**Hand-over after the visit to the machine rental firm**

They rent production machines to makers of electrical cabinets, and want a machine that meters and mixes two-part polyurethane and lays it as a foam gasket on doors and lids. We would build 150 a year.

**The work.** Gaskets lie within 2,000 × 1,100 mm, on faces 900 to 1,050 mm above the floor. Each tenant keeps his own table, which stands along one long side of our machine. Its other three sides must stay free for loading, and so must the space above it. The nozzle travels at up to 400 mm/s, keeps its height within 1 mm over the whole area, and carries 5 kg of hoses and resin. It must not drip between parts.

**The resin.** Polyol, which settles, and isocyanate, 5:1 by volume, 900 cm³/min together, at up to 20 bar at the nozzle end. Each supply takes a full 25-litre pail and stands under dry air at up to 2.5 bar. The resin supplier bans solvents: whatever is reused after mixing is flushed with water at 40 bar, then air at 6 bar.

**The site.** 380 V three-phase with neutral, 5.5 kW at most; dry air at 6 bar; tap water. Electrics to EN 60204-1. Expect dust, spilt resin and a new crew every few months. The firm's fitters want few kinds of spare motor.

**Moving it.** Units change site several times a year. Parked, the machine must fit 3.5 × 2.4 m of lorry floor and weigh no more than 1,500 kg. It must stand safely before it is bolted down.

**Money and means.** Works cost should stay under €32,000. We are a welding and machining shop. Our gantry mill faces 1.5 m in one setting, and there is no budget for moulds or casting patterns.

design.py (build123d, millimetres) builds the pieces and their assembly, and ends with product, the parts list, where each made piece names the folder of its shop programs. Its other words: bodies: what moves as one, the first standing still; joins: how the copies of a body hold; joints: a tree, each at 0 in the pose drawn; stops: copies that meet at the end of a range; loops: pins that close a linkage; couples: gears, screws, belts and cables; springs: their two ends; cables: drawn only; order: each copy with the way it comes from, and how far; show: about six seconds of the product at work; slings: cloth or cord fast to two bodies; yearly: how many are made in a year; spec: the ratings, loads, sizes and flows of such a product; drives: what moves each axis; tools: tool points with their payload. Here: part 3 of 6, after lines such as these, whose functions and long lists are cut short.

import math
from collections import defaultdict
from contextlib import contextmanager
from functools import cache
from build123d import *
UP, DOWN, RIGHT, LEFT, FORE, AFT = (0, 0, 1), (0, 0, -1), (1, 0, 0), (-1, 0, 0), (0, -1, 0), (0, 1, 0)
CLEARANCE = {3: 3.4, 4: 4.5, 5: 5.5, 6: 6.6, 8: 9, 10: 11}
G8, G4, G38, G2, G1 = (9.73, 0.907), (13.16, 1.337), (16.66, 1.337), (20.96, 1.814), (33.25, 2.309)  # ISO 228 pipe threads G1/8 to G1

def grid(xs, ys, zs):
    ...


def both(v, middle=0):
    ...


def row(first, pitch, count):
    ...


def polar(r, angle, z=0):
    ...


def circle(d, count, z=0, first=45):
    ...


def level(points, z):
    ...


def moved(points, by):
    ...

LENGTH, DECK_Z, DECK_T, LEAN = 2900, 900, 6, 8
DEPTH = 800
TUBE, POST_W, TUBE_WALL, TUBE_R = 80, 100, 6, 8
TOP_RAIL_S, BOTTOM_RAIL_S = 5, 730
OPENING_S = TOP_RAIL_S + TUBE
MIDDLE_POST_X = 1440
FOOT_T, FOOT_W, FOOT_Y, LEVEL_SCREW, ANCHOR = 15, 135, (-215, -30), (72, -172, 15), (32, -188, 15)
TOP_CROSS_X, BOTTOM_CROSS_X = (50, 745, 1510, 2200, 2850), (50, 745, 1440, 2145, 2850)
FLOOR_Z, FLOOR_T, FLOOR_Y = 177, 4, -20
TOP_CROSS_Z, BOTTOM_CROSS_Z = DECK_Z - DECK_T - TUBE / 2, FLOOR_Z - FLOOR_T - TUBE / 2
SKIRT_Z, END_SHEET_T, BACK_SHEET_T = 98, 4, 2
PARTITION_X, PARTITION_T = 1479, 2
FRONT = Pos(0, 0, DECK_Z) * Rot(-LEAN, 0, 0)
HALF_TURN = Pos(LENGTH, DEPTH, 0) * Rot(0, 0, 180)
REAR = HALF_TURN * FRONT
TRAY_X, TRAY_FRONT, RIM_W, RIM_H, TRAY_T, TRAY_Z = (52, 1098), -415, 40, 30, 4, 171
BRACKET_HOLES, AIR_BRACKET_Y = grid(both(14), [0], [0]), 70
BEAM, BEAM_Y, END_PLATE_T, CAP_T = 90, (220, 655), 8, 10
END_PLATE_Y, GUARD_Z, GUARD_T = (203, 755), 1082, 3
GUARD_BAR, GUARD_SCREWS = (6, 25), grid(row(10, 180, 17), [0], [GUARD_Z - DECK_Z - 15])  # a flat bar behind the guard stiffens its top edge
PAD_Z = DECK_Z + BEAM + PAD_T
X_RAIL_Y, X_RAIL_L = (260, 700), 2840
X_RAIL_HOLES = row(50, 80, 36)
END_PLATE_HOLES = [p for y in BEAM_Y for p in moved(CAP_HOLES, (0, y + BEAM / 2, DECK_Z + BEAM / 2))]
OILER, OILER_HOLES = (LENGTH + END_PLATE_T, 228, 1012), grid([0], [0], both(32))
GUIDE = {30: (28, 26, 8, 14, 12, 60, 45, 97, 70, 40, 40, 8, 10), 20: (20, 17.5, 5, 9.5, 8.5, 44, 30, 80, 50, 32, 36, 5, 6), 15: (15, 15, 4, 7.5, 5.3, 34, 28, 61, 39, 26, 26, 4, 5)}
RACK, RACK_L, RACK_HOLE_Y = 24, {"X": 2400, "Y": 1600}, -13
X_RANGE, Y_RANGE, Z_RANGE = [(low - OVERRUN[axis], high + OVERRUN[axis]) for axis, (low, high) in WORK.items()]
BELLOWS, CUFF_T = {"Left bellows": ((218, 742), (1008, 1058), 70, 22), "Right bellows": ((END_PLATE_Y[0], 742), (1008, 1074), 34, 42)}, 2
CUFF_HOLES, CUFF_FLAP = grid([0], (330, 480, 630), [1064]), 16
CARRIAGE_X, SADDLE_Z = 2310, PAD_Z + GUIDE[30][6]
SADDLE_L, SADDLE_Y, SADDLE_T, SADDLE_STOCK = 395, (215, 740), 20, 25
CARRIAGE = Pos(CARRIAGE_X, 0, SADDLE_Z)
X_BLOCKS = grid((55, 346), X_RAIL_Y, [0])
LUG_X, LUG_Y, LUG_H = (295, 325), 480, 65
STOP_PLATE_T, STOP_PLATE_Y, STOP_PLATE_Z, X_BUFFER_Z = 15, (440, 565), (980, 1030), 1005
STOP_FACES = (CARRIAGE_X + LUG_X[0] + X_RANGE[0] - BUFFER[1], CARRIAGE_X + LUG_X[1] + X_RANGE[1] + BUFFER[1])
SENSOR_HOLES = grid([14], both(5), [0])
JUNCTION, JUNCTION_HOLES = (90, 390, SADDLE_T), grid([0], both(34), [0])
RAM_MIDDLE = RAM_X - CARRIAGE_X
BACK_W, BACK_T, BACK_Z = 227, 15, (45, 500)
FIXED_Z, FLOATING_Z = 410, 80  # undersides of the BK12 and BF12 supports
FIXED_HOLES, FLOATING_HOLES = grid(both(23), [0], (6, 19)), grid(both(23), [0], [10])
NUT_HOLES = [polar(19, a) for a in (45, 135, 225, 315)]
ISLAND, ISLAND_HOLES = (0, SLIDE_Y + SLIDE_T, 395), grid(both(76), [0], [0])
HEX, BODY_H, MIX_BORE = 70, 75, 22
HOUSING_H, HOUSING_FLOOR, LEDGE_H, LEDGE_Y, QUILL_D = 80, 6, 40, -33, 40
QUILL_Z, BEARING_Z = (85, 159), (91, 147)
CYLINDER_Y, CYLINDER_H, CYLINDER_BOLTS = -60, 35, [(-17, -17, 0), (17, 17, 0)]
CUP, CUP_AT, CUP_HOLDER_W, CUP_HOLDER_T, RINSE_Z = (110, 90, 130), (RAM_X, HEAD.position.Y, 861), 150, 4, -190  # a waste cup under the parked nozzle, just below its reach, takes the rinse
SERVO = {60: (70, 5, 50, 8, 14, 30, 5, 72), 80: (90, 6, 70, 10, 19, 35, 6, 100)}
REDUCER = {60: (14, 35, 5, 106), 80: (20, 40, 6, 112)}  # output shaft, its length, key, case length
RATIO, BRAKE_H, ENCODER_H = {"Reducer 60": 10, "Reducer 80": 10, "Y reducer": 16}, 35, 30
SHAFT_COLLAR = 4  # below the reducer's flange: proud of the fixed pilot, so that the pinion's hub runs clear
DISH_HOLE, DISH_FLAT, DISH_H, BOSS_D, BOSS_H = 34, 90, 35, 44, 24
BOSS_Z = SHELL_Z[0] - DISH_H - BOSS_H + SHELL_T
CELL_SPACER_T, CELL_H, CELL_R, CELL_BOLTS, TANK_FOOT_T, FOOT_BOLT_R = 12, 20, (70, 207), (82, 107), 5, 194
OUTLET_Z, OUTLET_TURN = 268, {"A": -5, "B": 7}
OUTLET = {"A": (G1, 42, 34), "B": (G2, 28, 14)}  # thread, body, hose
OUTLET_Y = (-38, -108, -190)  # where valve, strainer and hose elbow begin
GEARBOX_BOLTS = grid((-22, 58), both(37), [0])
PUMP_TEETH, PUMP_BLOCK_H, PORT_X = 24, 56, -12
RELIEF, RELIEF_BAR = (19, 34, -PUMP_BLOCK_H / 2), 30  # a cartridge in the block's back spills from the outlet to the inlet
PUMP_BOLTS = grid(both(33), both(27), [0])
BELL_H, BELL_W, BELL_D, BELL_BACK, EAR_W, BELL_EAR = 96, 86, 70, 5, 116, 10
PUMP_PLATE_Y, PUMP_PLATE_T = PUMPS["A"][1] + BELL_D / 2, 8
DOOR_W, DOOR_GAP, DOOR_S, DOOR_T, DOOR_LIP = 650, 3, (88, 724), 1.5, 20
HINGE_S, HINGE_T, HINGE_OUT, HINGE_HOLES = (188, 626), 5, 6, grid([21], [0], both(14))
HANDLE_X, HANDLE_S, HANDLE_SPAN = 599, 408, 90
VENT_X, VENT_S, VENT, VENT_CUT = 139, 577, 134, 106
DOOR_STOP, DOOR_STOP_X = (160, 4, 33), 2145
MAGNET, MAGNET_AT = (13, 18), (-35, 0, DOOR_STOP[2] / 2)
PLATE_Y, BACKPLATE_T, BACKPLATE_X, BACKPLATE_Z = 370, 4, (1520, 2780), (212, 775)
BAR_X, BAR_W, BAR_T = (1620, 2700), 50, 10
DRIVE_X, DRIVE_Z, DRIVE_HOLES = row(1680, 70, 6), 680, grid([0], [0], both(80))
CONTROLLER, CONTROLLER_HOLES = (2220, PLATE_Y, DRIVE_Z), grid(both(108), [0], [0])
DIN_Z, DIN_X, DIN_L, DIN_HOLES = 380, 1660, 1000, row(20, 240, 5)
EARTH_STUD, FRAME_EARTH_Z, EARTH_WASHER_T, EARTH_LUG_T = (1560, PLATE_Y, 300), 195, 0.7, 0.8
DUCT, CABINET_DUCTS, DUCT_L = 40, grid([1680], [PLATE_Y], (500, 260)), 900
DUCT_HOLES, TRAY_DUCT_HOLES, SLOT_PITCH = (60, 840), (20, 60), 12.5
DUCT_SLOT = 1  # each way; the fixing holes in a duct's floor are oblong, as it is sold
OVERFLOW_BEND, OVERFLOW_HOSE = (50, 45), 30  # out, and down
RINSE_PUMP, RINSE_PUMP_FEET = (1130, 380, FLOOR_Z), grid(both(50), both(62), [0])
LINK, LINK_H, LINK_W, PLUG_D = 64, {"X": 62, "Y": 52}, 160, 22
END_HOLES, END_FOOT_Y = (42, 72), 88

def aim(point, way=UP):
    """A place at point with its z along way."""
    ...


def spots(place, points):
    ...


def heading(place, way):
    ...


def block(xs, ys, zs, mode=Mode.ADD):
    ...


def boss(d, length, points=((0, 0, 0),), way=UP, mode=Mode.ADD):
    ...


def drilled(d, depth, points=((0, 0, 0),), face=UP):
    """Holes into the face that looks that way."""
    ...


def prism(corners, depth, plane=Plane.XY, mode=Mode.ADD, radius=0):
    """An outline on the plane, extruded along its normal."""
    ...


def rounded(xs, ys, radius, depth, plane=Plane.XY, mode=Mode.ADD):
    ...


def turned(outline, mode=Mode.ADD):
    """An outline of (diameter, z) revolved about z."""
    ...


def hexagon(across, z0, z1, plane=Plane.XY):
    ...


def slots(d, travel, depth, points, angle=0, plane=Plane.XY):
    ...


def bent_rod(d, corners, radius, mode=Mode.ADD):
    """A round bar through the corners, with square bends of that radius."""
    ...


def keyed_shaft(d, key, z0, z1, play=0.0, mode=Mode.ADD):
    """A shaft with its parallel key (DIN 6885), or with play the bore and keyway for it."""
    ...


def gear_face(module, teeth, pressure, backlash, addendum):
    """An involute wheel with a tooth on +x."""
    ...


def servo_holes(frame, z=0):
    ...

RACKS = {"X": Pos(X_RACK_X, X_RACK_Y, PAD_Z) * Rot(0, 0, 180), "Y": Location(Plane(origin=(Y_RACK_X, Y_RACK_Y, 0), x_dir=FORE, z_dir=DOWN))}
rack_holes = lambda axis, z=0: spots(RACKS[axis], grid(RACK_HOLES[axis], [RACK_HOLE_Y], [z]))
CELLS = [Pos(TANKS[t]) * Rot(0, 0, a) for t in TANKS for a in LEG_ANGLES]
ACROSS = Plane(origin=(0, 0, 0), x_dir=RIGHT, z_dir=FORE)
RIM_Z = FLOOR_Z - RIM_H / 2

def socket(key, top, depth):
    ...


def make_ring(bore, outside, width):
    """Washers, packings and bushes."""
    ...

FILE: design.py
def servo_section(frame, z0, z1):
    """The square body, scalloped for its screws."""
    rounded(both(frame / 2), both(frame / 2), 3, z1 - z0, Plane.XY.offset(z0))
    for x, y, _ in servo_holes(frame):
        rounded(sorted((x - math.copysign(6, x), x * 2)), sorted((y - math.copysign(6, y), y * 2)), 5, z1 - z0, Plane.XY.offset(z0), Mode.SUBTRACT)


@cache
def make_servo(frame):
    """Flange and stator of a servo that hangs shaft down."""
    _, screw, pilot, t, shaft, _, _, length = SERVO[frame]
    with BuildPart() as servo:
        servo_section(frame, t, length)
        rounded(both(frame / 2), both(frame / 2), 4, t)
        boss(pilot - 0.03, 3, way=DOWN)
        block((-frame / 2 - 16, -frame / 2), both(9), both(8, length - 30))  # power socket
        drilled(CLEARANCE[screw], t, servo_holes(frame), DOWN)
        drilled(shaft + 0.1, length + 3, [(0, 0, length)])
        drilled(0.55 * frame + 0.8, length - t - 12, [(0, 0, length - 6)])
    return servo.part


@cache
def make_servo_rotor(frame):
    _, _, _, t, shaft, out, key, length = SERVO[frame]
    with BuildPart() as rotor:
        keyed_shaft(shaft, key, -out, 0)
        boss(shaft, length - 1)
        boss(0.55 * frame, length - t - 12.2, [(0, 0, t + 6.1)])
    return rotor.part


@cache
def make_encoder(frame):
    with BuildPart() as cap:
        servo_section(frame, 0, ENCODER_H)
        block((-frame / 2 - 14, -frame / 2), (-18, -6), (8, 22))  # encoder socket
        drilled(0.6 * frame, ENCODER_H - 4, face=DOWN)
        boss(0.6 * frame, 1.6, [(0, 0, 12)])  # its board
    return cap.part


@cache
def make_brake():
    with BuildPart() as brake:
        servo_section(60, 0, BRAKE_H)
        drilled(14.1, BRAKE_H, face=DOWN)
        drilled(44, 5, [(0, 0, 6)], DOWN)
    return brake.part


RING_Z, SHAFT_THREAD = (28, 77), {60: (5, 13), 80: (6, 16)}  # the tapped centre of each output shaft, DIN 332 D


def reducer_adapter(frame, z0):
    _, screw, pilot, _, shaft, out, _, _ = SERVO[frame]
    top = REDUCER[frame][3]
    boss(frame - 2, top - z0, [(0, 0, z0)])
    rounded(both(frame / 2), both(frame / 2), 4, 2 * screw, Plane.XY.offset(top - 2 * screw))
    drilled(pilot, 4, [(0, 0, top)])
    drilled(shaft + 16.2, top - z0, [(0, 0, top)])
    drilled(screw, 2 * screw + 1, servo_holes(frame, top))


@cache
def make_reducer_flange():
    with BuildPart() as case:
        rounded(both(31), both(31), 4, 10)
        boss(58, RING_Z[0])
        boss(49.97, 3, way=DOWN)
        drilled(17.1, RING_Z[0] + 3, [(0, 0, RING_Z[0])])
        drilled(5, 10, servo_holes(60), DOWN)
    return case.part


@cache
def make_reducer_adapter():
    with BuildPart() as case:
        reducer_adapter(60, RING_Z[1])
    return case.part


@cache
def make_large_reducer():
    with BuildPart() as case:
        boss(80, RING_Z[1] - 5)
        boss(59.97, 3, way=DOWN)
        reducer_adapter(80, RING_Z[1] - 5)
        drilled(23.1, RING_Z[0] + 3, [(0, 0, RING_Z[0])])
        drilled(66, RING_Z[1] - 5 - RING_Z[0], [(0, 0, RING_Z[0])], DOWN)
        drilled(6, 12, circle(70, 4), DOWN)
    return case.part


@cache
def make_reducer_output(frame):
    """Output shaft and planet carrier."""
    shaft, out, key, _ = REDUCER[frame]
    with BuildPart() as carrier:
        keyed_shaft(shaft, key, -out, 0)
        boss(shaft + 3, RING_Z[0] + SHAFT_COLLAR + 0.1, [(0, 0, -SHAFT_COLLAR)])
        drilled(*SHAFT_THREAD[frame], [(0, 0, -out)], DOWN)
        boss(frame - 14.5, 32, [(0, 0, RING_Z[0] + 0.1)])
        drilled(8.2, 24, [(0, 0, RING_Z[0] + 32.1)])
    return carrier.part


@cache
def make_reducer_input(frame):
    """Clamp hub and sun wheel."""
    _, _, _, _, shaft, out, key, _ = SERVO[frame]
    top = REDUCER[frame][3]
    with BuildPart() as hub:
        boss(shaft + 16, top - 5 - RING_Z[0] - 32.3, [(0, 0, top - 5)], DOWN)
        boss(8, 22, [(0, 0, RING_Z[0] + 32.3)], DOWN)
        keyed_shaft(shaft, key, top - out - 1, top, 0.3, Mode.SUBTRACT)
    return hub.part


COUPLING_L = 34


@cache
def make_coupling(lower):
    """Bellows coupling with clamp hubs: a 14 mm keyed bore above."""
    with BuildPart() as coupling:
        turned([(lower, 0), (30, 0), (30, 12), (26, 12), (26, 14), (30, 14), (30, 16), (26, 16), (26, 18), (30, 18), (30, 20), (26, 20), (26, 22), (30, 22), (30, COUPLING_L), (14, COUPLING_L), (14, 16), (lower, 16)])
        keyed_shaft(14, 5, 16, COUPLING_L, 0.3, Mode.SUBTRACT)
        for z in (0, COUPLING_L - 11):
            block((-15, 0), both(0.5), (z, z + 11), Mode.SUBTRACT)
    return coupling.part


JAW_D, JAW_HUB, JAW_GAP, JAW_W, JAW_PLAY, SPIDER_BORE = 30, 11, 13, 12, 1.5, 10  # size 14 jaw coupling; the gap lies between its hubs
PUMP_SHAFT, PUMP_KEY, PUMP_KEY_L = 12, 4, 16  # DIN 6885


@cache
def make_jaw_coupling():
    (shaft, _, key, _), upper = REDUCER[60], JAW_HUB + JAW_GAP
    with BuildPart() as coupling:
        boss(JAW_D, upper + JAW_HUB)
        drilled(SPIDER_BORE, upper, face=DOWN)
        block(both(JAW_D / 2), both(JAW_W / 2), (JAW_HUB, JAW_HUB + JAW_PLAY), Mode.SUBTRACT)
        block(both(JAW_W / 2), both(JAW_D / 2), (upper - JAW_PLAY, upper), Mode.SUBTRACT)
        for bore, keyway, z in ((PUMP_SHAFT, PUMP_KEY, 0), (shaft, key, upper)):
            keyed_shaft(bore, keyway, z, z + JAW_HUB, 0.3, Mode.SUBTRACT)
            block((-JAW_D / 2, 0), both(0.5), (z, z + JAW_HUB), Mode.SUBTRACT)
    return coupling.part


FIXED_BEARING_Z, FLOATING_BEARING_Z, SCREW_TOP = FIXED_Z + 5, FLOATING_Z + 6, BACK_Z[1] - 22


@cache
def make_ball_screw():
    a, b = FLOATING_BEARING_Z, FIXED_BEARING_Z
    with BuildPart() as screw:
        turned([(0, a - 3), (9, a - 3), (10, a - 2.5), (10, a + 8), (14, a + 8), (16, a + 16), (16, b), (12, b), (12, b + 32), (10, b + 32), (10, SCREW_TOP - 0.5), (9, SCREW_TOP), (0, SCREW_TOP)])
    return screw.part


@cache
def make_ball_nut():
    with BuildPart() as nut:
        boss(48, 10)
        block(both(24), both(20), (0, 10), Mode.INTERSECT)
        boss(27.97, 47, way=DOWN)
        drilled(16.06, 57, [(0, 0, 10)])
        drilled(CLEARANCE[5], 10, NUT_HOLES, DOWN)
    return nut.part


def support(length, holes, bearing, z0, z1):
    with BuildPart() as housing:
        block(both(30), (-25, 7.5), (0, length))
        block(both(17), (-25, 18), (0, length))
        drilled(22, length, face=DOWN)
        drilled(bearing, z1 - z0, [(0, 0, z0)], DOWN)
        drilled(CLEARANCE[5], 32.5, moved(holes, (0, 7.5, 0)), AFT)
    return housing.part


@cache
def make_fixed_support():
    return support(25, FIXED_HOLES, 28, 5, 21)


@cache
def make_floating_support():
    return support(20, FLOATING_HOLES, 26, 0, 20)


@cache
def make_locknut():
    with BuildPart() as nut:
        boss(17, 5)
        rounded(both(9.5), both(9.5), 3, 9, Plane.XY.offset(5))
        drilled(12, 14, face=DOWN)
    return nut.part

@cache
def make_sensor():
    with BuildPart() as sensor:
        block(both(6), both(6), (0, 18))
        block((6, 19), both(9), (0, 6))
        drilled(CLEARANCE[3], 6, SENSOR_HOLES, DOWN)
    return sensor.part


JUNCTION_PORTS, JUNCTION_TRUNK = grid(row(-20, 20, 3), both(8), [26]), (-31, 0, 9)


@cache
def make_junction():
    with BuildPart() as box:
        block(both(31), both(16), (0, 18))
        block(both(8), both(39), (0, 4))
        boss(9, 8, level(JUNCTION_PORTS, 18))
        drilled(CLEARANCE[4], 4, JUNCTION_HOLES, DOWN)
    return box.part


@cache
def make_oiler():
    with BuildPart() as manifold:
        block((0, 4), both(16), both(38))
        block((4, 75), both(16), both(7))
        boss(11, 20, grid((22, 42, 62), [0], [-7]), DOWN)
        boss(11, 14, grid((22, 42, 62), [0], [7]))
        boss(10, 25, [(75, 0, 0)], RIGHT)
        drilled(CLEARANCE[4], 4, OILER_HOLES, LEFT)
    return manifold.part


# ======================================================================== chains and bellows

def cheek(h, y0, y1, x0, x1, round_at):
    """A side plate that is round about one pivot."""
    block((x0, x1), (y0, y1), both(h / 2))
    boss(h, abs(y1 - y0), [(round_at, min(y0, y1), 0)], AFT)


OUTER_Y, INNER_Y, HORN, CROSSBAR_W = (74, LINK_W / 2), (67.6, 73.6), 14, 30


@cache
def make_chain_link(h):
    """Pivots at x = 0 and x = LINK; +z is the outside of the loop."""
    with BuildPart() as link:
        for s in (-1, 1):
            outer, inner, gap = [s * y for y in OUTER_Y], [s * y for y in INNER_Y], (s * INNER_Y[1], s * OUTER_Y[0])
            cheek(h, *outer, HORN, LINK, LINK)
            cheek(h, *inner, 0, LINK - HORN, 0)
            block((HORN, LINK - HORN), gap, both(h / 2))
            drilled(h + 1.4, OUTER_Y[1] - INNER_Y[1], [(0, s * OUTER_Y[1], 0)], (0, s, 0))
            drilled(h + 1.4, OUTER_Y[0] - INNER_Y[0], [(LINK, s * OUTER_Y[0], 0)], (0, s, 0))
            block(both(CROSSBAR_W / 2, LINK / 2), both(INNER_Y[0]), (s * (h / 2 - 6), s * h / 2))
            add(aim((LINK, s * OUTER_Y[1], 0), (0, -s, 0)) * make_ring(0.66 * h, 0.66 * h + 2, 0.6), mode=Mode.SUBTRACT)  # moulded ring
        with Locations(*grid(row(LINK / 2 - 9, 9, 3), row(-56, 16, 8), [3 - h / 2])):
            Box(6, 12, 6, mode=Mode.SUBTRACT)  # the inner crossbar is a lattice
        drilled(PLUG_D + 0.3, LINK_W, [(0, LINK_W / 2, 0)], AFT)
        drilled(PLUG_D, LINK_W, [(LINK, LINK_W / 2, 0)], AFT)
    return link.part


@cache
def make_chain_pivot():
    with BuildPart() as plug:
        turned([(0, -12.4), (PLUG_D, -12.4), (PLUG_D, 0), (PLUG_D - 2, 1), (9, 1), (9, -2), (0, -2)])
    return plug.part


@cache
def make_chain_end(h, way):
    """way -1: the end where the chain starts, with its feet on the outside of the loop; 1: the other."""
    tail, root, drop = way * (END_HOLES[1] + 12), way * (h / 2 + 3), h / 2 + 1
    with BuildPart() as end:
        for s in (-1, 1):
            cheek(h, *[s * y for y in (OUTER_Y if way < 0 else INNER_Y)], 0, root, 0)
            block((root, tail), (s * INNER_Y[0], s * OUTER_Y[1]), both(h / 2))
            block((root, tail), (s * INNER_Y[0], s * (END_FOOT_Y + 7)), (-way * drop, -way * (drop - 4)))
        block((root, tail), both(INNER_Y[0]), (way * (h / 2 - 4), way * h / 2))
        drilled(CLEARANCE[5], 4, grid([way * x for x in END_HOLES], both(END_FOOT_Y), [-way * drop]), (0, 0, -way))
        drilled(PLUG_D + 0.3 * (way > 0), LINK_W, [(0, LINK_W / 2, 0)], AFT)
    return end.part


def cable_holes(place, half_w, half_h, half_t):
    """A hole for each cable, hose and tube that crosses the block at place."""
    for line in CABLES:
        points = [Vector(p) for p in spots(place.inverse(), [p for _, p, _ in line["through"]])]
        for p in [a + (b - a) * a.Z / (a.Z - b.Z) for a, b in zip(points, points[1:]) if (a.Z < 0) != (b.Z < 0)]:
            if abs(p.X) < half_w and abs(p.Y) < half_h:
                drilled(line["d"], 2 * half_t, [(round(p.X), round(p.Y), half_t)])


@cache
def make_cable_clamp(axis):  # it is in layers, which part at the holes
    half = (INNER_Y[0], LINK_H[axis] / 2 - 6, 11)
    with BuildPart() as clamp:
        block(*map(both, half))
        cable_holes(AT[f"{axis} cable clamp"][0], *half)
    return clamp.part


@cache
def make_cable_entry(window, name):  # it is in layers, which part at the holes
    half = ((window[1] - window[0]) / 2, (window[3] - window[2]) / 2, 8)
    with BuildPart() as entry:
        rounded(both(half[0]), both(half[1]), 6, half[2], Plane.XY.offset(-half[2]))
        rounded(both(half[0] + 4), both(half[1] + 4), 8, half[2])
        cable_holes(AT[name][0], *half)
    return entry.part


def pleats(name, length, section):
    """The folded cloth between two cuffs; section gives its outline so far in from the crests, and so thick."""
    count, depth = BELLOWS[name][2:]
    step = (length - 2 * CUFF_T) / (2 * count)
    wall = min(20 / step, 4)
    add(Solid.make_loft([Wire.make_polygon([(CUFF_T + k * step, y, z) for y, z in section((depth - wall) * (1 - k % 2), wall)]) for k in range(2 * count + 1)], ruled=True))


@cache
def make_left_bellows():
    """A pleated hood with a cuff at each end."""
    (y0, y1), (z0, z1), _, depth = BELLOWS["Left bellows"]
    length = CARRIAGE_X

    def arch(inset, w):
        a, b, top = y0 + inset, y1 - inset, z1 - inset
        return (a, z0), (a, top), (b, top), (b, z0), (b - w, z0), (b - w, top - w), (a + w, top - w), (a + w, z0)

    with BuildPart() as bellows:
        pleats("Left bellows", length, arch)
        for x in (0, length - CUFF_T):
            block((x, x + CUFF_T), (y0, y1), (z0, SADDLE_Z + SADDLE_T))
        block((0, length), (y0 + depth + 0.5, y1 - depth - 0.5), (z0, z1 - depth - 0.5), Mode.SUBTRACT)
        drilled(CLEARANCE[4], CUFF_T, CUFF_HOLES, LEFT)
        drilled(CLEARANCE[4], CUFF_T, moved(CUFF_HOLES, (length, 0, 0)), RIGHT)
    return bellows.part


RIGHT_BELLOWS_X = CARRIAGE_X + SADDLE_L
FLAP_HOLES = {"carriage": level(moved(CUFF_HOLES, (-CUFF_FLAP / 2, 0, 0)), SADDLE_Z + SADDLE_T + CUFF_T), "base": level(moved(CUFF_HOLES, (LENGTH - RIGHT_BELLOWS_X + END_PLATE_T / 2, 0, 0)), GUARD_Z + CUFF_T)}


@cache
def make_right_bellows():
    """A pleated roof with a front skirt; the guard is its back. Each cuff is screwed down by a flap."""
    (y0, y1), (z0, z1), _, depth = BELLOWS["Right bellows"]
    length = LENGTH - RIGHT_BELLOWS_X
    angle = lambda inset, w: ((y0 + inset, z0), (y0 + inset, z1 - inset), (y1, z1 - inset), (y1, z1 - inset - w), (y0 + inset + w, z1 - inset - w), (y0 + inset + w, z0))
    with BuildPart() as bellows:
        pleats("Right bellows", length, angle)
        for x, flap, points in zip((0, length - CUFF_T), ((-CUFF_FLAP, 0), (length, length + END_PLATE_T)), FLAP_HOLES.values()):
            top = points[0][2]
            block((x, x + CUFF_T), (y0, y1), (z0, top))
            block(flap, (points[0][1] - 8, points[-1][1] + 8), (top - CUFF_T, top))
            drilled(CLEARANCE[4], CUFF_T, points)
        block((0, length), (y0 + depth + 0.3, y1), (z0, z1 - depth - 0.3), Mode.SUBTRACT)
    return bellows.part


# ======================================================================== air and resin

@cache
def make_cylinder():
    with BuildPart() as body:
        rounded(both(22.5), both(22.5), 4, CYLINDER_H)
        boss(8, 12, grid([22.5], [0], (8, 26)), RIGHT)
        drilled(32, 16, [(0, 0, 26)])
        drilled(12.06, 9, [(0, 0, CYLINDER_H)])
        drilled(CLEARANCE[5], CYLINDER_H, CYLINDER_BOLTS, DOWN)
        drilled(9, 5.5, level(CYLINDER_BOLTS, CYLINDER_H))
    return body.part


ROD_TOP = QUILL_Z[1] - BODY_H - LEDGE_H


@cache
def make_cylinder_rod():
    with BuildPart() as rod:
        turned([(0, 15), (31.94, 15), (31.94, 26), (12, 26), (12, ROD_TOP), (6, ROD_TOP), (6, ROD_TOP - 12), (0, ROD_TOP - 12)])
    return rod.part


ISLAND_OUTLETS, ISLAND_INLET, ISLAND_PLUG, ISLAND_PURGE = grid(row(-55, 22, 6), [30], [-32]), (-41, 22, 32), (-57, 22, 30), (-74, 25, -14)


@cache
def make_valve_island():
    with BuildPart() as island:
        block(both(83), (0, 4), both(12))
        block(both(66), (0, 40), both(22))
        for x in row(-48, 24, 5):
            block(both(10, x), (40, 50), both(20))
        boss(9, 10, ISLAND_OUTLETS)
        boss(13, 10, [ISLAND_INLET], DOWN)
        boss(14, 8, [ISLAND_PLUG], DOWN)
        boss(12, 8, [ISLAND_PURGE], RIGHT)
        drilled(CLEARANCE[4], 4, ISLAND_HOLES, FORE)
    return island.part


def tail_length(hose):
    return round(1.6 * hose + 14)


@cache
def make_hose_tail(thread, reach, hose):
    """A straight hose fitting with its ferrule; z = 0 is the face that it seats on."""
    across, end = max(thread + 3, hose + 2), tail_length(hose)
    with BuildPart() as tail:
        turned([(0, -reach), (thread, -reach), (thread, 0), (0.6 * across, 0), (0.6 * across, 0.4 * end), (hose + 3, 0.4 * end), (hose + 3, end), (0, end)])
        hexagon(across, 0, 0.28 * end)
        drilled(0.5 * min(thread, hose), end + reach, [(0, 0, end)])
    return tail.part


OUTLET_TEE_L = 62


@cache
def make_pressure_tee(hose):
    """The pump's outlet fitting with the port for its pressure transmitter, which looks along +y."""
    with BuildPart() as tee:
        turned([(0, -10), (G38[0], -10), (G38[0], 0), (18, 0), (18, 40), (hose + 3, 40), (hose + 3, OUTLET_TEE_L), (0, OUTLET_TEE_L)])
        hexagon(22, 0, 8)
        drilled(hose - 4, OUTLET_TEE_L + 10, [(0, 0, OUTLET_TEE_L)])
        drilled(G8[0], 9, [(0, 9, 28)], AFT)
    return tee.part


@cache
def make_pressure_sensor():
    with BuildPart() as sensor:
        turned([(0, -6), (G8[0], -6), (G8[0], 0), (20, 0), (20, 48), (12, 50), (12, 60), (0, 60)])
        hexagon(20, 1, 9)
    return sensor.part


@cache
def make_pump_block():
    ports = [((PORT_X, s * 34, -PUMP_BLOCK_H / 2), (0, s, 0)) for s in (-1, 1)]
    with BuildPart() as casing:
        block((-42, 46), both(34), (-PUMP_BLOCK_H, 0))
        boss(35.95, 22)  # gland
        drilled(12.05, PUMP_BLOCK_H + 22, [(0, 0, 22)])
        drilled(20, 16, [(0, 0, 16)])
        drilled(12.05, 13, [(2 * PORT_X, 0, -PUMP_BLOCK_H)], DOWN)
        drilled(8, PUMP_BLOCK_H / 2, grid([PORT_X], both(12), [-PUMP_BLOCK_H]), DOWN)
        for at, face in ports:
            drilled(G38[0], 12, [at], face)  # G3/8
            drilled(8, 25, [at], face)
        for d, depth in ((16, 12), (14, 22), (6, 55)):
            drilled(d, depth, [RELIEF], AFT)
        drilled(6, RELIEF[0] - PORT_X, grid([RELIEF[0]], both(17), [RELIEF[2]]), RIGHT)  # bypass
        drilled(CLEARANCE[5], PUMP_BLOCK_H, PUMP_BOLTS)
    return casing.part


@cache
def make_pump_relief():
    with BuildPart() as cartridge:
        turned([(0, -22), (10, -22), (10, -11), (16, -11), (16, 0), (17, 0), (17, 32), (8, 32), (8, 40), (0, 40)])
        hexagon(19, 0, 10)
    return cartridge.part


@cache
def make_gear_plate(width):
    with BuildPart() as plate:
        boss(58, width, [(PORT_X, 0, 0)], DOWN)
        drilled(PUMP_TEETH + 2.1, width, grid((0, 2 * PORT_X), [0], [0]))
        drilled(10, width, grid([PORT_X], both(10), [0]))
    return plate.part


@cache
def make_pump_cover():
    with BuildPart() as cover:
        boss(58, 16, [(PORT_X, 0, 0)], DOWN)
        drilled(12.05, 11, grid((0, 2 * PORT_X), [0], [0]))
    return cover.part


PUMP_SHAFT_TOP = BELL_H - REDUCER[60][1] - JAW_GAP


@cache
def make_pump_gear(width, shaft, keyed=False):
    """A gear on its journals; z = 0 is its upper face."""
    with BuildPart() as gear:
        extrude(Pos(0, 0, -0.02) * gear_face(1, PUMP_TEETH, math.radians(20), 0.08, 1), width - 0.04, dir=DOWN)
        boss(PUMP_SHAFT, shaft + width + 10, [(0, 0, shaft)], DOWN)
        if keyed:
            block((0, PUMP_SHAFT / 2 + 0.4 * PUMP_KEY), both(PUMP_KEY / 2), (shaft - PUMP_KEY_L - 1, shaft - 1))
    return gear.part


def pipe_end(tank, y, male):
    thread = OUTLET[tank][0][0]
    boss(thread, 14, [(0, y, 0)], AFT, Mode.ADD if male else Mode.SUBTRACT)


@cache
def make_outlet_elbow(tank):
    (thread, _), d, _ = OUTLET[tank]
    rise = BOSS_Z - OUTLET_Z
    with BuildPart() as elbow:
        bent_rod(d, [(0, 0, rise), (0, 0, 0), (0, OUTLET_Y[0], 0)], d / 2 + 1)
        boss(G1[0], 16, [(0, 0, rise)])
        hexagon(BOSS_D - 2, rise - 7, rise)
        pipe_end(tank, OUTLET_Y[0], False)
        bent_rod(0.6 * thread, [(0, 0, rise + 16), (0, 0, 0), (0, OUTLET_Y[0], 0)], d / 2 + 1, Mode.SUBTRACT)
    return elbow.part


def inline_fitting(tank, y0, y1):
    (thread, _), d, _ = OUTLET[tank]
    boss(d - 2, y0 - y1, [(0, y0, 0)], FORE)
    for y in (y0, y1 + 14):
        hexagon(d - 1, 0, 14, ACROSS.offset(-y))
    pipe_end(tank, y0, True)
    pipe_end(tank, y1, False)
    drilled(0.6 * thread, y0 - y1 + 14, [(0, y1, 0)], FORE)


BALL_Y = (OUTLET_Y[0] + OUTLET_Y[1]) / 2


@cache
def make_ball_valve(tank):
    d = OUTLET[tank][1]
    with BuildPart() as valve:
        inline_fitting(tank, *OUTLET_Y[:2])
        boss(16, 8, [(-d / 2 + 3, BALL_Y, 0)], LEFT)
        with Locations((0, BALL_Y, 0)):
            Sphere(0.38 * d + 0.05, mode=Mode.SUBTRACT)
        drilled(8.1, d / 2 + 5, [(0, BALL_Y, 0)], RIGHT)
    return valve.part


@cache
def make_valve_lever(tank):
    (thread, _), d, _ = OUTLET[tank]
    with BuildPart() as lever:
        Sphere(0.38 * d)
        boss(8, d / 2 + 9, way=LEFT)
        drilled(0.6 * thread, d, [(0, -d / 2, 0)], FORE)
        rounded((-72, 9), both(8), 7, 5, Plane.YZ.offset(-d / 2 - 13))
    return lever.part


@cache
def make_strainer(tank):
    d, y = OUTLET[tank][1], OUTLET_Y[1] - 24
    leg = Plane(origin=(0, y, 0), z_dir=(0.6, -0.7, -0.4))
    with BuildPart() as strainer:
        if tank == "B":  # the larger one has its screen in line
            boss(d - 6, 1.2 * d + 12, [leg.origin], leg.z_dir)
            hexagon(d - 4, 1.2 * d + 4, 1.2 * d + 14, leg)
        inline_fitting(tank, *OUTLET_Y[1:])
    return strainer.part


HOSE_BEND_Y, FERRULE_X = OUTLET_Y[2] - 72, (52, 104)


@cache
def make_hose_elbow(tank):
    (thread, _), d, hose = OUTLET[tank]
    y = OUTLET_Y[2]
    path = [(0, y + 14, 0), (0, HOSE_BEND_Y, 0), (FERRULE_X[1], HOSE_BEND_Y, 0)]
    with BuildPart() as elbow:
        bent_rod(0.85 * hose, path, 0.6 * hose + 14)
        pipe_end(tank, y, True)
        hexagon(d - 2, 0, 24, ACROSS.offset(-y))  # swivel nut
        boss(hose + 5, FERRULE_X[1] - FERRULE_X[0], [(FERRULE_X[0], HOSE_BEND_Y, 0)], RIGHT)
        bent_rod(0.6 * hose, path, 0.6 * hose + 14, Mode.SUBTRACT)
    return elbow.part


@cache
def make_load_cell():
    with BuildPart() as cell:
        block(CELL_R, both(12), (0, CELL_H))
        drilled(CLEARANCE[6], CELL_H, grid(CELL_BOLTS, [0], [0]), DOWN)
        drilled(8, CELL_H, [(FOOT_BOLT_R, 0, 0)], DOWN)
        for s in (-1, 1):
            drilled(14, 9, [(140, s * 12, CELL_H / 2)], (0, s, 0))
    return cell.part


SLIDE_VALVE_H, REGULATOR = 48, (32, 0, 60)


@cache
def make_slide_valve():
    with BuildPart() as valve:
        turned([(7, -9), (G4[0], -9), (G4[0], 0), (15, 0), (15, 10), (22, 10), (22, 22), (20, 23), (20, 28), (22, 29), (22, 41), (17, 41), (17, SLIDE_VALVE_H), (G4[0], SLIDE_VALVE_H), (G4[0], 39), (7, 39)])
        hexagon(17, 0, 7)
        drilled(7, 8, face=DOWN)
    return valve.part


@cache
def make_air_elbow():
    z = REGULATOR[2]
    with BuildPart() as elbow:
        block(both(8), both(8), (SLIDE_VALVE_H, z + 8))
        boss(G4[0], 8, [(0, 0, SLIDE_VALVE_H)], DOWN)
        boss(G4[0], 14, [(8, 0, z)], RIGHT)
        drilled(7, z + 11 - SLIDE_VALVE_H, [(0, 0, SLIDE_VALVE_H - 8)], DOWN)
        drilled(7, 24, [(22, 0, z)], RIGHT)
    return elbow.part


@cache
def make_regulator():
    with BuildPart() as regulator:
        rounded(both(18), both(18), 5, 34, Plane.XY.offset(-17))
        turned([(0, 17), (34, 17), (34, 26), (30, 36), (10, 36), (10, 26), (0, 26)])
        boss(13, 14, [(18, 0, 0)], RIGHT)  # push-in inlet
        drilled(G4[0], 9, [(-18, 0, 0)], LEFT)
        for s in (-1, 1):
            drilled(G8[0], 8, [(0, s * 18, 0)], (0, s, 0))
    return regulator.part


@cache
def make_regulator_knob():
    with BuildPart() as knob:
        turned([(0, -9), (10.04, -9), (10.04, 0), (29, 0), (27, 25), (23, 28), (0, 28)])
    return knob.part


@cache
def make_gauge():
    with BuildPart() as gauge:
        turned([(0, -7), (G8[0], -7), (G8[0], 0), (13, 0), (13, 6), (41, 6), (41, 24), (37, 24), (37, 21), (0, 21)])
        block((-0.6, 0.6), (-3, 15), (21, 22))
    return gauge.part


@cache
def make_tank_switch():
    with BuildPart() as switch:
        turned([(0, -7), (G8[0], -7), (G8[0], 0), (13, 0), (13, 8), (0, 8)])
        rounded(both(16), both(16), 2, 30, Plane.XY.offset(8))
        block(both(11), (-4, 11), (37, 38), Mode.SUBTRACT)
    return switch.part


@cache
def make_safety_valve():
    with BuildPart() as valve:
        turned([(6, -9), (G4[0], -9), (G4[0], 0), (17, 0), (17, 36), (12, 39), (4, 39), (4, 46), (9, 46), (9, 49), (0, 49), (0, 20), (6, 20)])
        hexagon(18, 0, 8)
        drilled(6, 9, face=DOWN)
        drilled(4, 18, [(0, 9, 28)], AFT)
    return valve.part


@cache
def make_relief_valve():
    with BuildPart() as valve:
        turned([(4, -7), (G8[0], -7), (G8[0], 0), (12, 0), (12, 22), (8, 24), (0, 24), (0, 14), (4, 14)])
        hexagon(13, 0, 6)
        drilled(4, 7, face=DOWN)
        drilled(3, 12, [(0, 6, 18)], AFT)
    return valve.part


@cache
def make_plug(thread, reach):
    with BuildPart() as plug:
        turned([(0, -reach), (thread, -reach), (thread, 0), (thread + 5, 0), (thread + 5, 4), (0, 4)])
        socket(round(0.48 * thread), 4, 6)
    return plug.part


@cache
def make_level_switch():
    with BuildPart() as switch:
        turned([(0, -20), (12, -14), (12, -12), (16, -12), (16, 0), (17, 0), (17, 22), (0, 22)])
        hexagon(20, 0, 7)
    return switch.part


@cache
def make_pot_magnet():
    with BuildPart() as magnet:
        boss(*MAGNET)
        boss(4, 5, way=DOWN)
    return magnet.part


GEARBOX_H = 78


@cache
def make_gearmotor():
    """90 mm induction motor on a right-angle gearhead; it lies along +x."""
    with BuildPart() as motor:
        prism([(-44, -18), (-30, -45), (50, -45), (50, 45), (-30, 45), (-44, 18)], GEARBOX_H, radius=4)
        rounded(both(45), (0, 90), 5, 70, Plane.YZ.offset(46))
        rounded(both(44), (1, 89), 8, 9, Plane.YZ.offset(116))
        boss(84, 70, [(125, 0, 45)], RIGHT)
        prism([(y, 45 + z) for y, z, _ in circle(90 / math.cos(math.pi / 8), 8, first=22.5)], 44, Plane.YZ.offset(190), radius=10)  # fan cowl
        chamfer(motor.edges().group_by(Axis.X)[-1], 6)
        for s in (-1, 1):
            boss(7, 2.5, [(200, s * 45, 45)], (0, s, 0))  # its screws
        boss(9, 4, grid([125], both(36), both(36, 45)), RIGHT)  # the screws that join motor and gearhead
        turned([(0, GEARBOX_H), (62, GEARBOX_H), (62, GEARBOX_H + 7), (58, GEARBOX_H + 9), (0, GEARBOX_H + 9)])
        for x, y, _ in GEARBOX_BOLTS:
            rounded(both(7, x), sorted((y - math.copysign(7, y), y * 2)), 6, 90, Plane.XY.offset(8), Mode.SUBTRACT)
        drilled(CLEARANCE[6], 8, GEARBOX_BOLTS, DOWN)
        drilled(30.1, 74, face=DOWN)
        drilled(56.4, 30, [(0, 0, 22)], DOWN)
        for z in row(21, 8, 7):
            block((231, 234), both(22), both(2, z), Mode.SUBTRACT)  # fan grille
    return motor.part


@cache
def make_gearmotor_output():
    with BuildPart() as hollow:
        boss(30, 72, [(0, 0, 1)])
        boss(56, 29.8, [(0, 0, 22.1)])  # its wheel
        keyed_shaft(17, 5, 0, 74, 0.3, Mode.SUBTRACT)
    return hollow.part


RINSE_IN, RINSE_OUT, RINSE_LEAD, UNLOADER = (-215, 0, 62), (-165, 55, 118), (20, 0, 190), (-165, -20, 158)


@cache
def make_rinse_pump():
    with BuildPart() as pump:
        block(both(65), both(74), (0, 6))
        block(both(58), both(35), (6, 45))
        boss(124, 210, [(-90, 0, 92)], RIGHT)
        boss(132, 60, [(120, 0, 92)], RIGHT)
        block((-15, 55), both(36), (140, RINSE_LEAD[2]))
        rounded(both(42), (48, 136), 8, 110, Plane.YZ.offset(-200))
        boss(16, 15, [RINSE_IN], RIGHT)
        boss(14, 13, [RINSE_OUT], FORE)
        boss(20, 22, [UNLOADER], DOWN)
        drilled(10, 14, [UNLOADER])
        drilled(CLEARANCE[6], 6, RINSE_PUMP_FEET, DOWN)
    return pump.part


@cache
def make_unloader_knob():
    with BuildPart() as knob:
        turned([(0, -12), (10.04, -12), (10.04, 0), (32, 0), (32, 44), (27, 48), (0, 48)])
    return knob.part


@cache
def make_bulkhead_union():
    with BuildPart() as union:
        turned([(7, -12), (16, -12), (16, 0), (17, 0), (17, 22), (7, 22)])
        hexagon(20, 0, 7)
        drilled(7, 8, face=DOWN)
    return union.part


@cache
def make_overflow_elbow():
    out, down = OVERFLOW_BEND
    path = [(0, 0, -12), (0, 0, out), (0, -down, out)]
    with BuildPart() as elbow:
        bent_rod(32, path, 20)
        hexagon(41, 0, 8)
        bent_rod(25, path, 20, Mode.SUBTRACT)
    return elbow.part


@cache
def make_cable_gland():
    with BuildPart() as gland:
        turned([(10.4, -10), (16, -10), (16, 0), (17, 0), (17, 7), (20, 7), (20, 19), (15, 24), (10.4, 24)])
        hexagon(20, 0, 4)
        drilled(10.4, 4, face=DOWN)
    return gland.part


EARTH_LUG_END = (18, 0, 2.4)


@cache
def make_earth_lug():
    with BuildPart() as lug:
        boss(12, EARTH_LUG_T)
        block((0, 12), both(2), (0, EARTH_LUG_T))
        boss(4.6, 9, [EARTH_LUG_END], LEFT)
        drilled(6.4, EARTH_LUG_T, face=DOWN)
    return lug.part


@cache
def make_thin_nut(thread, across, h):
    with BuildPart() as nut:
        hexagon(across, 0, h)
        drilled(thread, h, face=DOWN)
    return nut.part


def wall_bracket():
    block((0, 3), (-8, AIR_BRACKET_Y + 22), both(9))
    drilled(CLEARANCE[4], 3, [(0, AIR_BRACKET_Y + y, 0) for y, _, _ in BRACKET_HOLES], LEFT)


MANIFOLD_PORTS = grid([-32], row(-22, 22, 3), [0])


@cache
def make_air_manifold():
    with BuildPart() as manifold:
        block((-20, 0), both(34), both(12))
        boss(16, 14, way=RIGHT)
        boss(14, 12, MANIFOLD_PORTS, RIGHT)
    return manifold.part


@cache
def make_air_unit():
    with BuildPart() as unit:
        wall_bracket()
        block((3, 30), both(8), both(9))
        rounded(both(20, 47), both(20), 4, 38, Plane.XY.offset(-19))
        with Locations((47, 0, -19)):
            Cone(15, 18, 58, align=(Align.CENTER, Align.CENTER, Align.MAX))
        boss(8, 10, [(47, 0, -77)], DOWN)
        boss(24, 14, [(47, 0, 19)])
        boss(32, 22, [(67, 0, 0)], RIGHT)
        boss(13, 14, grid((37, 57), [20], [0]), AFT)
    return unit.part


@cache
def make_air_switch():
    with BuildPart() as switch:
        wall_bracket()
        block((3, 50), both(8), both(9))
        rounded((50, 125), both(20), 3, 42, Plane.XY.offset(-21))
        block((82, 100), (-20, -19), both(12), Mode.SUBTRACT)
        boss(12, 12, grid((65, 110), [0], [-21]), DOWN)
    return switch.part


@cache
def make_fill_valve():
    with BuildPart() as switch:
        rounded(both(40), both(34), 4, 42)
        block((-32, -10), (-12, 20), (41, 42), Mode.SUBTRACT)
        boss(12, 14, grid(both(20), [-34], [20]), FORE)
        drilled(4, 10, BRACKET_HOLES, DOWN)
    return switch.part


# ======================================================================== door fittings and electrics

def hinge_leaf(side, knuckles):
    with BuildPart() as leaf:
        rounded(sorted((side * 6.2, side * 33)), both(23), 3, HINGE_T, ACROSS)
        for z0, z1 in knuckles:
            block((0, side * 10), (-HINGE_T, -1), (z0, z1))
            boss(11, z1 - z0, [(0, -HINGE_OUT, z0)])
        boss(*((5, 46) if side < 0 else (5.1, 46)), [(0, -HINGE_OUT, -23)], mode=Mode.ADD if side < 0 else Mode.SUBTRACT)
        drilled(CLEARANCE[5], HINGE_T, [(side * x, 0, z) for x, _, z in HINGE_HOLES], AFT)
    return leaf.part


@cache
def make_hinge_frame_leaf():
    return hinge_leaf(-1, [(-23, -10), (10, 23)])


@cache
def make_hinge_door_leaf():
    return hinge_leaf(1, [(-9.9, 9.9)])


@cache
def make_bow_handle():
    feet = grid(both(HANDLE_SPAN / 2), [0], [0])
    with BuildPart() as handle:
        bent_rod(9, [feet[0], *level(feet, 32), feet[1]], 10)
        boss(13, 3, feet)
        drilled(4, 10, feet, DOWN)
    return handle.part


FAN_HOLES = [(-41.25, -41.25, 0), (41.25, 41.25, 0)]  # 92 mm fan


@cache
def make_filter_vent():
    half, cut = VENT / 2, VENT_CUT / 2
    with BuildPart() as vent:
        rounded(both(half), both(half), 4, 5)
        block(both(cut - 0.2), both(cut - 0.2), (-14, 0))
        for y in row(-half + 7, 10, 12):
            prism([(y, 5), (y, 11), (y + 1.5, 11), (y + 8, 5)], VENT - 12, Plane.YZ.offset(6 - half))
            if abs(y + 9) < cut - 6:
                block(both(cut - 16), (y + 7, y + 10), (-14, 5), Mode.SUBTRACT)
        for s in (-1, 1):
            prism([(s * (cut - 0.2), -DOOR_T), (s * (cut + 0.6), -DOOR_T), (s * (cut - 0.2), -8)], 30, Plane.YZ.offset(-15))
        drilled(4, 12, level(FAN_HOLES, -14), DOWN)
    return vent.part


@cache
def make_fan():
    with BuildPart() as fan:
        rounded(both(46), both(46), 5, 25)
        drilled(88, 25, face=DOWN)
        boss(36, 25)
        for k in range(7):
            prism([polar(17, k * 360 / 7)[:2], polar(45, k * 360 / 7 + 10)[:2], polar(45, k * 360 / 7 + 36)[:2], polar(17, k * 360 / 7 + 30)[:2]], 3, Plane.XY.offset(11))
        drilled(CLEARANCE[4], 25, FAN_HOLES, DOWN)
    return fan.part


@cache
def make_panel_collar(label):
    with BuildPart() as collar:
        turned([(12.1, -14), (22, -14), (22, 0), (29, 0), (29, 8), (27, 10), (12.1, 10)])
        if label:
            block(both(15), (8, 32), (0, 1.5))
    return collar.part


@cache
def make_selector_knob():
    with BuildPart() as knob:
        turned([(0, -16), (16, -16), (16, -14.1), (12, -14.1), (12, 10.1), (22, 10.1), (22, 14), (0, 14)])
        prism([polar(r, a)[:2] for r, a in ((12, 120), (12, 150), (16, 305), (16, 325))], 13, Plane.XY.offset(14))
    return knob.part


STOP_TRAVEL = 5


@cache
def make_mushroom():
    with BuildPart() as head:
        turned([(0, -16), (16, -16), (16, -14), (12, -14), (12, 10 + STOP_TRAVEL), (40, 10 + STOP_TRAVEL), (40, 22), (26, 28), (0, 29)])
    return head.part


@cache
def make_contact_block():
    with BuildPart() as contacts:
        boss(29, 10)
        block(both(15), both(21), (10, 48))
        drilled(22, 22, face=DOWN)
    return contacts.part


CAM_DEPTH = DOOR_LIP + DOOR_STOP[1] + 0.5


@cache
def make_lock_barrel():
    with BuildPart() as barrel:
        turned([(12.1, 0.1 - CAM_DEPTH), (19, 0.1 - CAM_DEPTH), (19, 0), (28, 0), (26, 5), (17, 5), (17, -1), (12.1, -1)])
    return barrel.part


@cache
def make_lock_spindle():
    with BuildPart() as spindle:
        turned([(0, -CAM_DEPTH), (12, -CAM_DEPTH), (12, -0.9), (16.8, -0.9), (16.8, 1), (0, 1)])
        prism([polar(5, a)[:2] for a in (90, 210, 330)], 4, Plane.XY.offset(1))
        block(both(4), both(4), (-CAM_DEPTH - 2.9, -CAM_DEPTH))
        drilled(4, 11, [(0, 0, -CAM_DEPTH - 2.9)], DOWN)
    return spindle.part


@cache
def make_lock_cam():
    with BuildPart() as cam:
        rounded(both(9), (-10, 34), 5, 3, Plane.XY.offset(-CAM_DEPTH - 3))
        block(both(4), both(4), (-CAM_DEPTH - 3, -CAM_DEPTH), Mode.SUBTRACT)
    return cam.part


@cache
def make_inlet(pins, pin_d):
    with BuildPart() as inlet:
        turned([(0, -14), (32, -14), (32, 0), (46, 0), (46, 42), (40, 42), (40, 14), (0, 14)])
        boss(pin_d, 20, circle(24, pins, 14))
    return inlet.part


@cache
def make_main_switch():
    with BuildPart() as plate:
        turned([(12.1, -14), (22, -14), (22, 0), (12.1, 0)])
        rounded(both(33), both(33), 5, 4)
        boss(58, 10)
        drilled(12.1, 10, [(0, 0, 10)])
    return plate.part


@cache
def make_main_switch_handle():
    with BuildPart() as handle:
        turned([(0, -16), (16, -16), (16, -14.1), (12, -14.1), (12, 10.1), (54, 10.1), (54, 15), (0, 15)])
        rounded(both(7), both(30), 4, 22, Plane.XY.offset(15))
        drilled(8, 14, grid([7], (-18, 0, 18), [27]), RIGHT)  # for padlocks
    return handle.part


SWITCH_BLOCK = (54, 70, 70)


@cache
def make_main_switch_block():
    w, h, depth = SWITCH_BLOCK
    with BuildPart() as contacts:
        boss(29, 10)
        block(both(w / 2), both(h / 2), (10, depth))
        drilled(22, 22, face=DOWN)
    return contacts.part


@cache
def make_waste_cup():
    top, bottom, h = CUP
    with BuildPart() as cup:
        turned([(0, -h), (bottom, -h), (top, 0), (top + 10, 0), (top + 10, 2), (top - 2.4, 2), (bottom - 2.4, 1.2 - h), (0, 1.2 - h)])
    return cup.part


DRIVE_D = 165
DRIVE_PLUGS = [(x, -DRIVE_D - 14, z) for x, z in ((-10, 40), (-10, -40), (11, -45), (11, 45), (11, 0))]
DRIVE_POWER, DRIVE_MOTOR, DRIVE_ENCODER, DRIVE_BUS, DRIVE_STO = DRIVE_PLUGS


@cache
def make_servo_drive():
    with BuildPart() as drive:
        block(both(22), (-3, 0), both(86))
        block(both(22), (-DRIVE_D, 0), both(73))
        for z in row(-60, 10, 13):
            block((12, 22), (-70, -6), both(3, z), Mode.SUBTRACT)  # heat sink
        for x, y, z in DRIVE_PLUGS:
            block(both(7, x), (y, -DRIVE_D), both(18, z))
        drilled(CLEARANCE[4], 3, DRIVE_HOLES, AFT)
    return drive.part


CONTROLLER_PORTS = grid(row(-84, 28, 7), [-28], [-75])


@cache
def make_controller():
    with BuildPart() as controller:
        block(both(116), (-3, 0), both(40))
        block(both(100), (-50, 0), both(65))
        for x, y, z in CONTROLLER_PORTS:
            block(both(11, x), both(8, y), (z, -65))
        for x in row(-88, 11, 17):
            block(both(3, x), (-50, -44), both(65), Mode.SUBTRACT)
        drilled(CLEARANCE[4], 3, CONTROLLER_HOLES, AFT)
    return controller.part


@cache
def make_din_rail():
    """EN 60715 top-hat rail, 35 x 7.5."""
    side = [(0, 13.5), (-6.5, 13.5), (-6.5, 17.5), (-7.5, 17.5), (-7.5, 12.5), (-1, 12.5)]
    with BuildPart() as rail:
        prism(side + [(y, -z) for y, z in side[::-1]], DIN_L, Plane.YZ)
        drilled(CLEARANCE[4], 1, grid(DIN_HOLES, [0], [0]), AFT)
    return rail.part


@cache
def make_din_device(w, h, d, poles):
    """A device that clips on the rail, with a terminal a pole above and below."""
    with BuildPart() as device:
        block(both(w / 2), (-0.72 * d, -3), both(h / 2))
        block(both(w / 2), (-d, -0.72 * d), both(22))
        block(both(w / 2), (-7.5, -6.5), both(17.5), Mode.SUBTRACT)
        block(both(w / 2), (-6.5, 0), both(16.7), Mode.SUBTRACT)
        drilled(5, 6, grid(row((w / poles - w) / 2, w / poles, poles), [-0.72 * d], both(h / 2 - 8)), FORE)
    return device.part


@cache
def make_duct(length, holes):
    h = DUCT / 2
    with BuildPart() as duct:
        block((0, length), both(h), (0, DUCT))
        block((0, length), both(h - 1.5), (1.5, DUCT), Mode.SUBTRACT)
        for s in (-1, 1):
            block((0, length), (s * (h - 0.6), s * h), (DUCT - 4, DUCT - 2), Mode.SUBTRACT)
        with Locations(*grid(row(SLOT_PITCH, SLOT_PITCH, int(length / SLOT_PITCH) - 1), [0], [DUCT / 2 - 1])):
            Box(5, DUCT, 22, mode=Mode.SUBTRACT)
        slots(CLEARANCE[4], DUCT_SLOT, 1.5, grid(holes, [0], [1.5]))
    return duct.part


@cache
def make_duct_lid(length):
    h = DUCT / 2
    side = [(h + 1.2, 1.2), (h + 1.2, -4), (h, -4), (h - 0.5, -2.6), (h - 0.5, -2), (h, -2), (h, 0)]
    with BuildPart() as cover:
        prism(side + [(-y, z) for y, z in side[::-1]], length, Plane.YZ)
    return cover.part


# ======================================================================== where each copy goes, in the order of assembly

AT, BODIES, JOINS, STEPS = defaultdict(list), defaultdict(list, base=[]), [], [[]]
JOINTS, STOPS, COUPLES, DRIVES, LOOPS, SPRINGS = [], [], [], [], [], []


def copies(piece, places, body="base"):
    names = []
    for place in places if isinstance(places, list) else [places]:
        AT[piece].append(place)
        names.append(f"{piece}-{len(AT[piece])}")
    BODIES[body] += names
    return names


def put(names, way=UP, travel=300, **how):
    STEPS[-1].append({"put": list(names), **(how or {"from": list(way), "travel": travel})})
    return names


def fit(piece, places, body="base", way=UP, travel=300, **how):
    return put(copies(piece, places, body), way, travel, **how)


def screws(piece, frame, points, face, body="base"):
    """Screws, nuts or fittings that go in along their own axes, into a face of the frame."""
    return fit(piece, [frame * aim(p, face) for p in points], body, heading(frame, face), int(piece.rpartition("x")[2]) + 12 if piece[-1].isdigit() and "x" in piece else 30)


@contextmanager
def bench(name, way=UP, travel=500, **how):
    """What is built aside, then goes in as one."""
    STEPS.append([])
    yield
    steps = STEPS.pop()
    steps[0] = {"put": steps[0]["put"]}
    STEPS[-1].append({"group": name, "steps": steps})
    put(["@" + name], way, travel, **how)


def join(how, these, those):  # pressed bearings and dowels (k5, N7, m6 in H7) are drawn at their nominal sizes
    """Pair by pair, or all of these to one of those."""
    JOINS.extend([a, b, how] for a, b in zip(these, those * len(these) if len(those) == 1 else those))


def joint(name, kind, on, moves, place, axis=UP, **more):
    JOINTS.append({"name": name, "type": kind, "on": on, "moves": moves, "at": [round(v, 4) for v in place.position], "axis": heading(place, axis), **more})


def stops(name, limits, *pairs):
    STOPS.extend({"joint": name, "at": at, "between": pair} for at, pair in zip(limits, pairs))


HERE, SIDES, OUT = Location(), [FRONT, REAR], heading(FRONT, FORE)

# ---- Base weldment: MAG fillets, then the pads are milled, the guard is added and all is painted. It is stress-relieved before milling, which has no step here
feet = fit("Foot plate", [turn * flip for turn in (HERE, HALF_TURN) for flip in (HERE, Pos(LENGTH, 0, FOOT_T) * Rot(0, 180, 0))])

post_at = lambda side, x: side * Pos(x, TUBE / 2, -OPENING_S)
left_x, right_x = POST_W / 2, LENGTH - POST_W / 2
posts = fit("Corner post", [post_at(FRONT, left_x), post_at(REAR, left_x), post_at(REAR, right_x)])
posts.insert(1, *fit("Hinge corner post", post_at(FRONT, right_x)))
join("weld", posts, feet)
bottom_rails = [fit("Bottom rail", side * Pos(POST_W, TUBE / 2, -BOTTOM_RAIL_S - TUBE / 2), way=heading(side, FORE))[0] for side in SIDES]
join("weld", posts, [bottom_rails[k // 2] for k in range(4)])
bottom_crosses = [fit("Bottom cross", Pos(x, DEPTH / 2, BOTTOM_CROSS_Z), way=way)[0] for x, way in zip(BOTTOM_CROSS_X, (LEFT, DOWN, DOWN, DOWN, RIGHT))]
join("weld", bottom_crosses, [posts[0], *bottom_rails[:1] * 3, posts[1]])
join("weld", bottom_crosses, [posts[3], *bottom_rails[1:] * 3, posts[2]])
floor = fit("Floor", Pos(0, 0, FLOOR_Z), way=LEFT, travel=LENGTH + 50)
join("weld", bottom_crosses, floor)
middle_posts = fit("Hinge middle post", post_at(FRONT, MIDDLE_POST_X), way=OUT) + fit("Middle post", post_at(REAR, LENGTH - MIDDLE_POST_X), way=heading(REAR, FORE))
join("weld", middle_posts, bottom_rails)
top_rails = fit("Top rail", [side * Pos(0, TUBE / 2, -TOP_RAIL_S - TUBE / 2) for side in SIDES])
join("weld", posts + middle_posts, [top_rails[k] for k in (0, 0, 1, 1, 0, 1)])
top_crosses = fit("Top cross", [Pos(x, DEPTH / 2, TOP_CROSS_Z) for x in TOP_CROSS_X], way=LEFT, travel=LENGTH + 50)
for rail in top_rails:
    join("weld", top_crosses, [rail])
partition = fit("Partition", Pos(PARTITION_X, 0, 0), way=LEFT, travel=PARTITION_X + 50)
join("weld", partition + floor, middle_posts[:1] + partition)
pump_plate, stay = fit("Pump plate", Pos(0, PUMP_PLATE_Y, 0), way=LEFT, travel=1500), fit("Pump stay", Pos(MIDDLE_POST_X - POST_W / 2, 0, 0), way=FORE)
join("weld", pump_plate + stay * 2, floor + pump_plate + middle_posts[:1])
bars = fit("Backplate bar", [Pos(x, PLATE_Y + BACKPLATE_T, FLOOR_Z) for x in BAR_X], travel=800)
join("weld", bars, floor)
door_stops = fit("Door stop", [FRONT * Pos(DOOR_STOP_X, DOOR_LIP, -s) for s in (OPENING_S + DOOR_STOP[2], BOTTOM_RAIL_S)], way=OUT)
join("weld", door_stops, [top_rails[0], bottom_rails[0]])
deck = fit("Deck", Pos(0, 0, DECK_Z))
join("weld", top_crosses + top_rails[1:] + bars, deck)
join("weld", top_crosses + top_rails[:1], fit("Deck strip", Pos(0, 0, DECK_Z)))
for name, x, way, k in (("Left end sheet", -END_SHEET_T, LEFT, 0), ("Right end sheet", LENGTH, RIGHT, 1)):
    join("weld", [posts[k], posts[3 - k], *deck], fit(name, Pos(x, 0, 0), way=way))  # the seam on the deck is dressed flush for the end plate
join("weld", [top_rails[1], bottom_rails[1]], fit("Back sheet", REAR, way=AFT))
cup_holder = fit("Cup holder", Pos(CUP_AT), way=AFT)
join("weld", cup_holder, top_rails[1:])
beams = fit("Guide beam", [Pos(CAP_T, y + BEAM / 2, DECK_Z + BEAM / 2) for y in BEAM_Y])
join("weld", beams, deck)
join("weld", fit("Beam cap", [Pos(x, y + BEAM / 2, DECK_Z + BEAM / 2) for x in (0, LENGTH - CAP_T) for y in BEAM_Y]), beams * 2)
stop_plates = fit("Stop plate", [Pos(x, 0, DECK_Z) for x in (STOP_FACES[0] - STOP_PLATE_T, STOP_FACES[1])])
for beside in beams + deck:
    join("weld", stop_plates, [beside])
for place in (Pos(0, X_RAIL_Y[0], DECK_Z + BEAM), Pos(LENGTH, X_RAIL_Y[0], DECK_Z + BEAM) * Rot(0, 0, 180)):
    join("weld", fit("Front pad", place), beams[:1])
for name in ("Left rear pad", "Right rear pad"):
    join("weld", fit(name, Pos(0, 0, DECK_Z + BEAM)), beams[1:])
rim_y = TRAY_FRONT + RIM_W / 2
rim = [fit(name, Pos(x, rim_y, RIM_Z) * Rot(0, 0, 90), way=FORE)[0] for name, x in (("Tray left", TRAY_X[0] + RIM_W / 2), ("Tray right", TRAY_X[1] - RIM_W / 2))]
join("weld", rim, [posts[0], bottom_rails[0]])
tray_front = fit("Tray front", Pos(sum(TRAY_X) / 2, rim_y, RIM_Z), way=FORE)
join("weld", rim, tray_front)
tray = fit("Tray floor", Pos(0, 0, TRAY_Z), travel=100)
join("weld", rim + tray_front + bottom_rails[:1], tray)
join("weld", fit("Cell spacer", [at * Pos(0, 0, TRAY_Z) for at in CELLS], travel=100), tray)
guard = Pos(0, BEAM_Y[1] + BEAM, DECK_Z)
join("weld", fit("Guard", guard), deck)  # stitched on once the rear pads are milled and tapped: it stands in the spindle's way
fit("Levelling screw", [Pos(x, y, 40) for at in AT["Foot plate"] for x, y, _ in spots(at, [LEVEL_SCREW])], travel=60)

# ---- X guideway. From here on, screws in what moves or shakes go in with thread locker, and pipe threads with sealant; neither is listed as a join
fit("Guard bar", guard * Pos(0, GUARD_T, 0), way=AFT)
screws("Button screw M4x8", guard, GUARD_SCREWS, FORE)
x_rail_start = (LENGTH - X_RAIL_L) / 2
fit("X rail", [Pos(x_rail_start, y, PAD_Z) for y in X_RAIL_Y])  # the rear one is pushed against the datum strip; the front one is set from it with a gauge
screws("Screw M8x25", HERE, grid(X_RAIL_HOLES, X_RAIL_Y, [PAD_Z + GUIDE[30][1] - GUIDE[30][4]]), UP)
x_rack = fit("X rack", RACKS["X"])
screws("Screw M6x25", HERE, rack_holes("X", RACK - 7), UP)
x_buffers = [screws("Buffer", HERE, [(x, LUG_Y, X_BUFFER_Z)], face)[0] for x, face in zip(STOP_FACES, (RIGHT, LEFT))]
for at in X_BLOCKS[::-1][2:] + X_BLOCKS[::-1][:2]:
    fit("X block", Pos(CARRIAGE_X, 0, PAD_Z) * Pos(at), "carriage", RIGHT, 700)
for x, face in ((-END_PLATE_T, LEFT), (LENGTH, RIGHT)):
    fit("End plate", Pos(x, 0, DECK_Z), way=face)
    screws("Screw M8x16", HERE, moved(END_PLATE_HOLES, (x + END_PLATE_T * (face == RIGHT), 0, 0)), face)
fit("Oil manifold", Pos(OILER), way=RIGHT)
screws("Button screw M4x10", Pos(OILER), moved(OILER_HOLES, (4, 0, 0)), RIGHT)
joint("X", "slide", "base", "carriage", CARRIAGE * Pos(RAM_MIDDLE, X_RAIL_Y[0], 0), RIGHT, range=list(X_RANGE))
